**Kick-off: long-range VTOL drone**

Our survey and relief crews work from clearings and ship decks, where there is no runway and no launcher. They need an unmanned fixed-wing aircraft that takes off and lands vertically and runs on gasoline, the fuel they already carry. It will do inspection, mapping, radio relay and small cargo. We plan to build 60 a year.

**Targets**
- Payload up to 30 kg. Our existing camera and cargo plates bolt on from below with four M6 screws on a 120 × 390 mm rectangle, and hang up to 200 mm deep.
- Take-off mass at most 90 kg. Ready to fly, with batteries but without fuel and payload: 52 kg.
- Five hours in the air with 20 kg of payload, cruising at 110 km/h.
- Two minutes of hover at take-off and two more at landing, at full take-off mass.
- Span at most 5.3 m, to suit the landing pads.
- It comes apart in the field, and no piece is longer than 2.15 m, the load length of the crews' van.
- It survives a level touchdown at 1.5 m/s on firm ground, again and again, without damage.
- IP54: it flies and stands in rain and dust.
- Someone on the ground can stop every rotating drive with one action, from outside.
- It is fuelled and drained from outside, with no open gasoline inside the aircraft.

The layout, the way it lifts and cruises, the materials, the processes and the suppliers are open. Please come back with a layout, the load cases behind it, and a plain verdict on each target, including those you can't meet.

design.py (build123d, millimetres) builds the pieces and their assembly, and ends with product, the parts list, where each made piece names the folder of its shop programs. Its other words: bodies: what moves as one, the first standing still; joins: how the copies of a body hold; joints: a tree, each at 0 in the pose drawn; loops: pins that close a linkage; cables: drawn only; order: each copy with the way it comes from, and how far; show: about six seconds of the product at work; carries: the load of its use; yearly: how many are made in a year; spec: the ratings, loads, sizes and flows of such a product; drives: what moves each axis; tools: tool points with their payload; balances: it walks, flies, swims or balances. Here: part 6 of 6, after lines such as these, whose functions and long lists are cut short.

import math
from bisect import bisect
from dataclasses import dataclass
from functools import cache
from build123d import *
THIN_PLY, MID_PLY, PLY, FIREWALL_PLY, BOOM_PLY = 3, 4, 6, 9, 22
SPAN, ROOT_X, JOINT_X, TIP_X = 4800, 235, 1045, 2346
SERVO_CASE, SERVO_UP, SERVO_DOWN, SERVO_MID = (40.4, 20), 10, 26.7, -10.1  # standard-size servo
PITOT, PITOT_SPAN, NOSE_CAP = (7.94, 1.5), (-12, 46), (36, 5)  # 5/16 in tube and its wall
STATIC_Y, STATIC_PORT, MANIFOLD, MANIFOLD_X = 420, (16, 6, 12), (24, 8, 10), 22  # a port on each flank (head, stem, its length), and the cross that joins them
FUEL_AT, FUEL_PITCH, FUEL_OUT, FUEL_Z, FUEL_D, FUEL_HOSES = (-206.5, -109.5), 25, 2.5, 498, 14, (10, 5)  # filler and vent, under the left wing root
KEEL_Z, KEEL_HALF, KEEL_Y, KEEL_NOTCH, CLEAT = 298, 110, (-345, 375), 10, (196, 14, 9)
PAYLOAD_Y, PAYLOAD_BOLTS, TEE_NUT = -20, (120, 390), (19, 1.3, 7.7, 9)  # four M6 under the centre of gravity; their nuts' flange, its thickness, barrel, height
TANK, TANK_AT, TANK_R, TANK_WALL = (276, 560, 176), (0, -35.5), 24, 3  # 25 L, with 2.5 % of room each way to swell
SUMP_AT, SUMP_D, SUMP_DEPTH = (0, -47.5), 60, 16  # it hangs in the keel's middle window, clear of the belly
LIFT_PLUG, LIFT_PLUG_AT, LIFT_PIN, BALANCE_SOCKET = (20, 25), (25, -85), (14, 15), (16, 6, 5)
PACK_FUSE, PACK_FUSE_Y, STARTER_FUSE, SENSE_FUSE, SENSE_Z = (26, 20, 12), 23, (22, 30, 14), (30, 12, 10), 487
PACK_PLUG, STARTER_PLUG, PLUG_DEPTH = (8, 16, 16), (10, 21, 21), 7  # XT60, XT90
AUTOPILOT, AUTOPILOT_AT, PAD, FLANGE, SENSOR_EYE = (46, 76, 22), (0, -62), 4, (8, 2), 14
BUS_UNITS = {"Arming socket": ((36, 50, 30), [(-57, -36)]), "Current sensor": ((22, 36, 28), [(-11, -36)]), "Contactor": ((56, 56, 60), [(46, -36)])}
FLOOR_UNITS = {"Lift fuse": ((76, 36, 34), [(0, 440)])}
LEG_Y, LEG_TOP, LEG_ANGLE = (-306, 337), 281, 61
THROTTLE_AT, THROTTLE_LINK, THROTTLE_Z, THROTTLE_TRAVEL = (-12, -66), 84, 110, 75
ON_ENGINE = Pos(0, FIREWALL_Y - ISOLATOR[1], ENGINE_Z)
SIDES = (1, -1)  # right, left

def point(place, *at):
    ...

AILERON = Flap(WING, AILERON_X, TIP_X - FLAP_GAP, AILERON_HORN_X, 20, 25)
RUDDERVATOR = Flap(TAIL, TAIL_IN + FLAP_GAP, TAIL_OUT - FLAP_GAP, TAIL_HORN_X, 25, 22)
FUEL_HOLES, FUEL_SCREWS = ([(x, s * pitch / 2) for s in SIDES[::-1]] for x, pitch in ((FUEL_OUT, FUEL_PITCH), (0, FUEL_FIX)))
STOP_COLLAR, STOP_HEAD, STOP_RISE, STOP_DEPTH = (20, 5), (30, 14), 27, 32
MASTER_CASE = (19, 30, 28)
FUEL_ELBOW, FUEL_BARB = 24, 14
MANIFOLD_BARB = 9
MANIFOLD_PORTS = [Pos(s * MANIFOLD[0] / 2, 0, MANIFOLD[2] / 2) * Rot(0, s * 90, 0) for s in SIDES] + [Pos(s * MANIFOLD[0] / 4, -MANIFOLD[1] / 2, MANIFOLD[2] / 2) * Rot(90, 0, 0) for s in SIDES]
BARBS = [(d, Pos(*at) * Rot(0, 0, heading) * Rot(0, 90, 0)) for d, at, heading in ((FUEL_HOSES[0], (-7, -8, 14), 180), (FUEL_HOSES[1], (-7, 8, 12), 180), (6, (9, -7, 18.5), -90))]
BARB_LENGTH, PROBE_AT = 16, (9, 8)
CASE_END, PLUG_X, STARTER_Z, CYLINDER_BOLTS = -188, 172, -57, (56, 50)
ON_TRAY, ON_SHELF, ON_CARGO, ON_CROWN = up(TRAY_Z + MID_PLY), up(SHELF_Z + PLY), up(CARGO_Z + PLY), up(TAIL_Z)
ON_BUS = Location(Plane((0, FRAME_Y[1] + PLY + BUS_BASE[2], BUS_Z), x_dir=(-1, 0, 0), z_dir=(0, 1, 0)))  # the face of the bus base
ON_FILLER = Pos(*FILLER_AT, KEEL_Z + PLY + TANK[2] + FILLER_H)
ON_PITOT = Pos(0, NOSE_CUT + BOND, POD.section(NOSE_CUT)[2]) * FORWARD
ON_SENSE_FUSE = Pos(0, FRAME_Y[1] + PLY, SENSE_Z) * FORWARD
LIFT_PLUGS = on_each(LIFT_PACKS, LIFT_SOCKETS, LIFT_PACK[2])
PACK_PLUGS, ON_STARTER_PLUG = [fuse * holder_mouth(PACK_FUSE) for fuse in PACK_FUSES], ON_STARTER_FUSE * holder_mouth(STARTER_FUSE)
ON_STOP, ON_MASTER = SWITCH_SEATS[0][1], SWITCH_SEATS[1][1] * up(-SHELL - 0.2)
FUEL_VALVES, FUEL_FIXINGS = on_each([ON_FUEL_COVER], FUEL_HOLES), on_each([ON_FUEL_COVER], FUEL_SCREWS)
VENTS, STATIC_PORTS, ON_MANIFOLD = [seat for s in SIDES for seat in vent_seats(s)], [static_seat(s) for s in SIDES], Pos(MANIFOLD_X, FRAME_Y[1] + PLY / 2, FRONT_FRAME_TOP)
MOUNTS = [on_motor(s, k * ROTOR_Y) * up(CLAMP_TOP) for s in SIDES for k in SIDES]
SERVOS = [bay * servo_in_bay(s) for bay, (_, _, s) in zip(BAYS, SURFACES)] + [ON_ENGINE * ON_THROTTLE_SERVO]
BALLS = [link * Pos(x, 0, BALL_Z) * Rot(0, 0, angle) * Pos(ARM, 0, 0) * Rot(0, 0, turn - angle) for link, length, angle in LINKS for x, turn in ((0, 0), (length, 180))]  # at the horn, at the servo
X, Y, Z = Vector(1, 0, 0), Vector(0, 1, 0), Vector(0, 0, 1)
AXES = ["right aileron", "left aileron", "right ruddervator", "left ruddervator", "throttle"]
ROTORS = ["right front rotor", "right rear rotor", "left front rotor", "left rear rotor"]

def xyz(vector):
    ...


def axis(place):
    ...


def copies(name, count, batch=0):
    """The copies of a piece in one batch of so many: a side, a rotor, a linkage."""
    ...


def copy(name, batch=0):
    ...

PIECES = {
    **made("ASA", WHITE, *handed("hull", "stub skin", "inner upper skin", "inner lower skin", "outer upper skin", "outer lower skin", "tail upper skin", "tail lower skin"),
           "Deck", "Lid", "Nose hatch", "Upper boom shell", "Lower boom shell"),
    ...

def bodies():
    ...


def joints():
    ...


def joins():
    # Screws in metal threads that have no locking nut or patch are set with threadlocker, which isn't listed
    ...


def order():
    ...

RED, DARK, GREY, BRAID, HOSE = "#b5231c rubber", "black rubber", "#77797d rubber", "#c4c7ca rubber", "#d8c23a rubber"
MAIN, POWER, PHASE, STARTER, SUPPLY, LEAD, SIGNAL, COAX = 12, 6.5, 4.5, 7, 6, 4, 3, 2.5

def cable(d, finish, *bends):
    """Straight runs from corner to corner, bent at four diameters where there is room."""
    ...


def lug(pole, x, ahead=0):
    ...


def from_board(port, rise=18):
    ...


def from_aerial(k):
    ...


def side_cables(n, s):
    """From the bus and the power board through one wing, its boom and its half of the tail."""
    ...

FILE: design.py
def lift_cables():
    """Right pack, arming plug, current sensor, contactor, plus bar; minus bar, left pack, fuse, right pack. The packs' leads arch over to their plugs, with the slack to pull them."""
    (arming, _), (sensor, _), (contactor, _) = BUS_UNITS.values()
    on_unit = lambda name, x, y, z: point(ON_BUS * Pos(*BUS_UNITS[name][1][0]), x, y, z)
    arch = lambda k: [point(LIFT_PLUGS[k], 0, 0, LIFT_PLUG[1] + z) for z in (0, 4 * MAIN)]
    inlet, outlet, coil = on_unit("Arming socket", -arming[0] / 2, 0, SENSOR_EYE), on_unit("Contactor", 0, 0, contactor[2]), on_unit("Contactor", contactor[0] / 2, 0, SENSOR_EYE)
    tap, signal = (on_unit("Current sensor", 0, s * sensor[1] / 2, 24) for s in SIDES)
    (*_, high), ((_, fuse_y),) = FLOOR_UNITS["Lift fuse"]
    link = lambda k: [*arch(k), (arch(k)[1].X, fuse_y, arch(k)[1].Z), point(ON_CARGO, arch(k)[1].X, fuse_y, high)]
    top, plus_tap, fused = arch(0)[1].Z, on_unit("Current sensor", 0, 10, sensor[2]), [point(ON_SENSE_FUSE, s * on_unit("Current sensor", 0, 0, 0).X, 0, SENSE_FUSE[2]) for s in SIDES]
    return [cable(MAIN, RED, *arch(0), (arch(0)[1].X, fuse_y, top), (inlet.X + 43, 400, inlet.Z), inlet + X * 43, inlet),
            cable(MAIN, RED, on_unit("Arming socket", arming[0] / 2, 0, SENSOR_EYE), on_unit("Contactor", -contactor[0] / 2, 0, SENSOR_EYE)),
            cable(MAIN, RED, outlet, outlet + Y * 50, lug(0, 0, outlet.Y + 50 - lug(0, 0).Y), lug(0, 0)),
            cable(MAIN, DARK, *arch(3), (arch(3)[1].X, fuse_y + 10, top), (-10, 405, lug(1, 0).Z), lug(1, 0, 25), lug(1, 0)),
            cable(MAIN, RED, *link(2)),
            cable(MAIN, DARK, *link(1)),
            cable(SIGNAL, DARK, tap, lug(1, 0, -8) + X * 7.5),
            cable(SIGNAL, RED, fused[1], (fused[1].X, lug(0, 0, -6).Y, SENSE_Z), lug(0, 0, -6) + Vector(-4, 0, 6)),
            cable(SIGNAL, RED, fused[0], (fused[0].X, plus_tap.Y + 15, SENSE_Z), plus_tap + Y * 15, plus_tap),
            cable(SIGNAL, GREY, *from_board("contactor", 29), (27, -150, 560), (-34, -100, 565), (-34, 37, 535), (-70, 215, 514), (coil.X - 16, coil.Y, 508), coil - X * 16, coil),
            cable(SIGNAL, GREY, signal, signal - Z * 16, (-97, signal.Y, signal.Z - 16), (-97, signal.Y, 510), (-60, 215, 518), (-10, 37, 535), (-10, -24, 533))]


def supply_cables():
    """Each avionics pack from its plug, over a loop of slack, through a pole of the master switch to the board; the stop button's two loops; the starter."""
    wide, long, deep = MASTER_CASE
    master = lambda x, y, z: point(ON_MASTER, x, y, z - 2)
    starter, found = point(ON_STARTER_PLUG, 0, 0, STARTER_PLUG[2]), []
    for k, (port, top) in enumerate((("right pack", 444), ("left pack", 456))):
        x, z, plug, pole = -108 - 10 * k, 5 * SIDES[k], point(PACK_PLUGS[k], 0, 0, PACK_PLUG[2]), master(wide / 2, -10 * SIDES[k], 4 - deep)
        found += [cable(SUPPLY, RED, plug, (plug.X, plug.Y, top), (pole.X, pole.Y, top), pole),
                  cable(SUPPLY, RED, master(z, -long / 2, -deep / 2), master(z, -long / 2 - 25, -deep / 2), (x, 600, 420 + z), (x, 330, 500), (x, 200, 522), (x, 37, 536), (x + 10, -100, 547), *from_board(port, 30 - 4 * k)[::-1])]
    return found + [
        cable(5, GREY, point(ON_STOP, 0, 0, -STOP_DEPTH), point(ON_STOP, 0, 0, -STOP_DEPTH - 15), (-74, 775, 364), (-99, 725, 365), (-99, 505, 420), (-56, 345, 545), (-24, 37, 542), (-24, -100, 558), (-22, -165, 559), *from_board("stop", 27)[::-1]),
        cable(STARTER, RED, starter, starter + Z * 28, starter + Vector(60, 0, 28), (104, starter.Y - 4, 430), (112, 660, 430), (122, 330, 500), (124, 200, 520), (122, 37, 536), (120, -80, 546), (116, -238, 524), (40, -352, 500), (-55, -362, 440), (-55, -362, 356)),
        cable(STARTER, RED, (-48, -373, 351), (-48, -405, 351), (-70, -450, 356), (-70, -590, 356), point(ON_ENGINE, 0, -80, STARTER_Z), point(ON_ENGINE, 0, -108, STARTER_Z))]


def signal_cables():
    probe = point(ON_FILLER, *PROBE_AT, 12)
    return [cable(5, GREY, *from_board("autopilot", 17), (8, -100, 539.6)),
            cable(LEAD, RED, *from_board("logic", 14), (-4, -100, 537)),
            cable(LEAD, GREY, (-57, -92, 527), (-23, -92, 528)),
            cable(SIGNAL, GREY, (35, -32, 523), (23, -32, 524)),
            cable(SIGNAL, GREY, probe, probe + Z * 26, (23, probe.Y, probe.Z + 26)),
            cable(COAX, DARK, *from_aerial(0), (-66, -60, 552), (-72, -92, 550), (-72, -92, 534)),
            cable(COAX, DARK, *from_aerial(1), (-56, -70, 550), (-63, -104, 548), (-63, -104, 534)),
            cable(COAX, DARK, *from_aerial(2), (60, -60, 556), (92, -175, 544), (92, -175, 528)),
            cable(COAX, DARK, *from_aerial(3), (0, 800, 470), (-40, 700, 482), (-46, 330, 548), (-45, 37, 548), (-78, -112, 558), (-92, -175, 543), (-92, -175, 528)),
            cable(LEAD, GREY, *from_board("ignition", 17), (4, -262, 536), (8, -330, 500), (20, -360, 440), (20, -360, 368)),
            cable(SIGNAL, GREY, *from_board("starter", 13), (-8, -255, 530), (-4, -330, 494), (-38, -352, 440), (-38, -352, 356)),
            cable(LEAD, GREY, *from_board("throttle", 17), (-19, -262, 536), (-14, -330, 500), (-14, -500, 472), (-14, -550, 472), (-37, -570, 478), (-37, -648, 482), (-17, -666, 484), point(SERVOS[4], SERVO_MID - SERVO_CASE[0] / 2, -5, -20)),
            cable(LEAD, DARK, (64, -383, 349), (64, -430, 349), (69, -490, 354), (69, -578, 354), (30, -625, 345), (26, -700, 346), (32, -738, 389), (19.5, -738, 397)),
            cable(SIGNAL, DARK, (101.5, -618, 395), (101.5, -600, 395), (71, -570, 358), (71, -490, 358), (76, -420, 410), (66, -345, 486), (54, -238, 536), (-11, -130, 545), (-11, -100, 530))]


def hoses():
    """Filler and vent bow forward under the tray, with the slack to let their cover down; the filler's dip tube ends in the tank's sump, the pick-up on its floor. Pitot and static lines rise from their ports."""
    barb = lambda k, beyond=0: point(ON_FILLER * BARBS[k][1], 0, 0, BARB_LENGTH + beyond)
    under = lambda k, depth: point(ON_FILLER, *tuple(BARBS[k][1].position)[:2], -depth)
    spout = lambda k, beyond=0: point(ON_MANIFOLD * MANIFOLD_PORTS[k], 0, 0, MANIFOLD_BARB + beyond)
    floor, found = KEEL_Z + PLY + TANK_WALL, []
    for k, (d, valve, (x0, x1, y)) in enumerate(zip(FUEL_HOSES, FUEL_VALVES, ((-105, 14, -25), (-122, 32, 4)))):
        side = FUEL_AT[1] + FUEL_HOLES[k][1]
        found.append(cable(d, HOSE, point(valve, -FUEL_BARB, 0, -FUEL_ELBOW), (x0, side, FUEL_Z), (x0 + 18, y, FUEL_Z), (x1 - 18, y, FUEL_Z), (x1, barb(k).Y, barb(k).Z), barb(k)))
    for k, s in enumerate(SIDES):
        port = point(STATIC_PORTS[k], 0, 0, -STATIC_PORT[2])
        found.append(cable(5, "clear", port, (s * 130, port.Y, port.Z), (s * 130, 310, 480), (s * 130, spout(k).Y, spout(k).Z), spout(k)))
    return found + [cable(FUEL_HOSES[0], HOSE, under(0, 12), under(0, 90), (*SUMP_AT, floor + 33), (*SUMP_AT, floor + 3 - SUMP_DEPTH)),
                    cable(6, HOSE, under(2, 12), under(2, 170), (10, -180, floor + 5)),
                    cable(6, HOSE, barb(2), barb(2, 120), (30, -330, 486), (14, -500, 472), (14, -548, 472), (26, -580, 472), (26, -626, 472), (4, -626, 472)),
                    cable(5, "clear", point(ON_PITOT, 0, 0, PITOT_SPAN[0]), point(ON_PITOT, 0, 0, -50), (70, 800, 400), (112, 720, 400), (104, 500, 440), (108, 330, 495), (56, 190, 522), (48.5, 25, 536), (48.5, -4, 522), (48.5, -28, 522)),
                    cable(5, "clear", spout(2), spout(2, 20), (39.5, 50, 535), (39.5, 20, 535), (39.5, -4, 522), (39.5, -28, 522)),
                    cable(5, "clear", spout(3), spout(3, 20), (10, 50, 535), (10, -24, 533))]


def lift(turns):
    """Diagonal rotors turn alike."""
    return {name: sense * 360 * turns for name, sense in zip(ROTORS, (1, -1, -1, 1))}


def controls(roll, pitch, throttle):
    return dict(zip(AXES, (roll * AILERON.travel, roll * AILERON.travel, pitch * RUDDERVATOR.travel, -pitch * RUDDERVATOR.travel, throttle * THROTTLE_TRAVEL)))


product = {
    "name": "Gasoline VTOL drone",
    "yearly": 60,
    "pieces": PIECES,
    "bodies": bodies(),
    "joins": joins(),
    "joints": joints(),
    "loops": [{"between": [f"{name} rod", name], "at": xyz(ball.position), "axis": xyz(axis(ball))} for name, ball in zip(AXES, BALLS[::2])],
    "drives": [{"joint": name, "by": [copy("Motor stator", k), copy("Motor bell", k)], "rated": 11, "peak": 18, "speed": 27000} for k, name in enumerate(ROTORS)]
              + [{"joint": "pusher", "by": ["Engine-1", "Crankshaft-1"], "rated": 12, "peak": 15, "speed": 42000}]
              + [{"joint": name, "by": [copy("Servo", k), copy("Servo arm", k)], "rated": 1.1, "peak": 3.2, "speed": 400} for k, name in enumerate(AXES)],
    # The payload hangs under the belly on four M6, 120 x 390. Payload and fuel lie within 30 mm of the empty aircraft's centre of gravity (y -50), and share 31 kg of the 90 at take-off
    "tools": [{"on": "Keel doubler-1", "at": [0, PAYLOAD_Y, LEG_TOP], "payload_kg": 30}],
    "carries": [{"on": copies("Payload screw", 4), "newtons": 300}],
    "balances": True,
    # Lift rail: two 12S packs in series through a 300 A fuse, 89 V, 200 A in hover, 440 A for seconds; 35 mm2 leads -> 500 A arming plug -> current and voltage sensor -> 500 A contactor -> covered busbars
    #   -> a 100 A fuse, on an insulated screw, and an 8 AWG pair for each 200 A controller (50 A in hover, 110 A peak), through sealed root and boom plugs of 150 A; three phase leads a motor.
    #   The sensor's voltage tap lies between the minus bar and, through a 1 A fuse, the plus bar. The packs are unplugged from above, with the arming plug out, and charged outside.
    #   The motors have neither encoder nor brake; each controller has a signal lead from the autopilot.
    # Avionics: two 2S packs, 6 to 8.4 V, 260 Wh for 7 h at 29 W; each has a 25 A fuse and an XT60 plug on its side, a pole of the master switch and a 14 AWG pair to the power board, which measures both.
    # Logic rails: each pack feeds its own 5 V, 3 A converter (5.4 V in at least) through a 3 A fuse, ahead of the diodes. Either one carries the 1.9 A of autopilot, radio, two satellite receivers and sensors.
    # Servo rail: both packs through diodes -> a 5 A fuse for each of five servos (wing harnesses, signal plugs; throttle lead), 2 A for the ignition (1 A), 1 A for the contactor's coil (0.4 A).
    # Starter rail: 3S pack, 11.1 V, 60 A -> 60 A fuse and XT90 plug on the pack -> starter switch (supply, ground and signal from the board) -> starter. The Hall sensor and both plug leads go to the ignition.
    # Sensors on the autopilot: airspeed, lift current and voltage, both avionics voltages, engine speed (from the ignition), head temperature, fuel level.
    #   The airspeed sensor lies between the pitot tube and the two static ports, which also serve the barometer.
    # Stop: one contact of the stop button lies in the feed of the contactor's coil, the other in that of ignition and starter switch. The board's two switches follow them and are normally open,
    #   so a stop command, which has a switch of its own on the crew's remote control, or the master switch also drops both. The arming plug isolates the lift rail for work on it.
    # Fuel: filled and emptied through the dry-break coupling and its dip tube, and vented, under the left wing root; filtered pick-up -> stopper -> under the tray -> firewall grommet -> carburettor.
    #   The tank is built in for life, between closed frames. Air comes in under the nose, passes batteries and busbars first, and leaves through the floor of the tank's bay and of the tail cone.
    "cables": lift_cables() + supply_cables() + signal_cables() + hoses() + side_cables(0, 1) + side_cables(1, -1),
    "order": order(),
    "show": [{"move": controls(1, 1, 0), "seconds": 0.6}, {"move": controls(-1, -1, 0), "seconds": 0.8}, {"move": controls(0, 0, 0) | lift(4) | {"pusher": 720}, "seconds": 1.6, "steady": True},
             {"move": controls(0, 0.4, 1) | lift(8) | {"pusher": 2520}, "seconds": 1.6, "steady": True}, {"move": controls(0.7, -0.4, 0.6) | {"pusher": 3600}, "seconds": 0.8, "steady": True},
             {"move": controls(0, 0, 0) | {"pusher": 4320}, "seconds": 0.8, "steady": True}],
    "spec": {"size": [SPAN, 2580, 795], "grams": 52000, "volts": 89, "ip": 54,
             "loads": [{"on": "Motor plate-1", "newtons": 350, "way": xyz(axis(MOUNTS[0]))}, {"on": "Engine-1", "newtons": 350, "way": xyz(Y)},
                       {"on": "Crown joiner-1", "newtons": 140, "way": xyz(-Z)}]},  # full thrust of a rotor and of the pusher; the tail's 280 N, as half of it in the middle
}
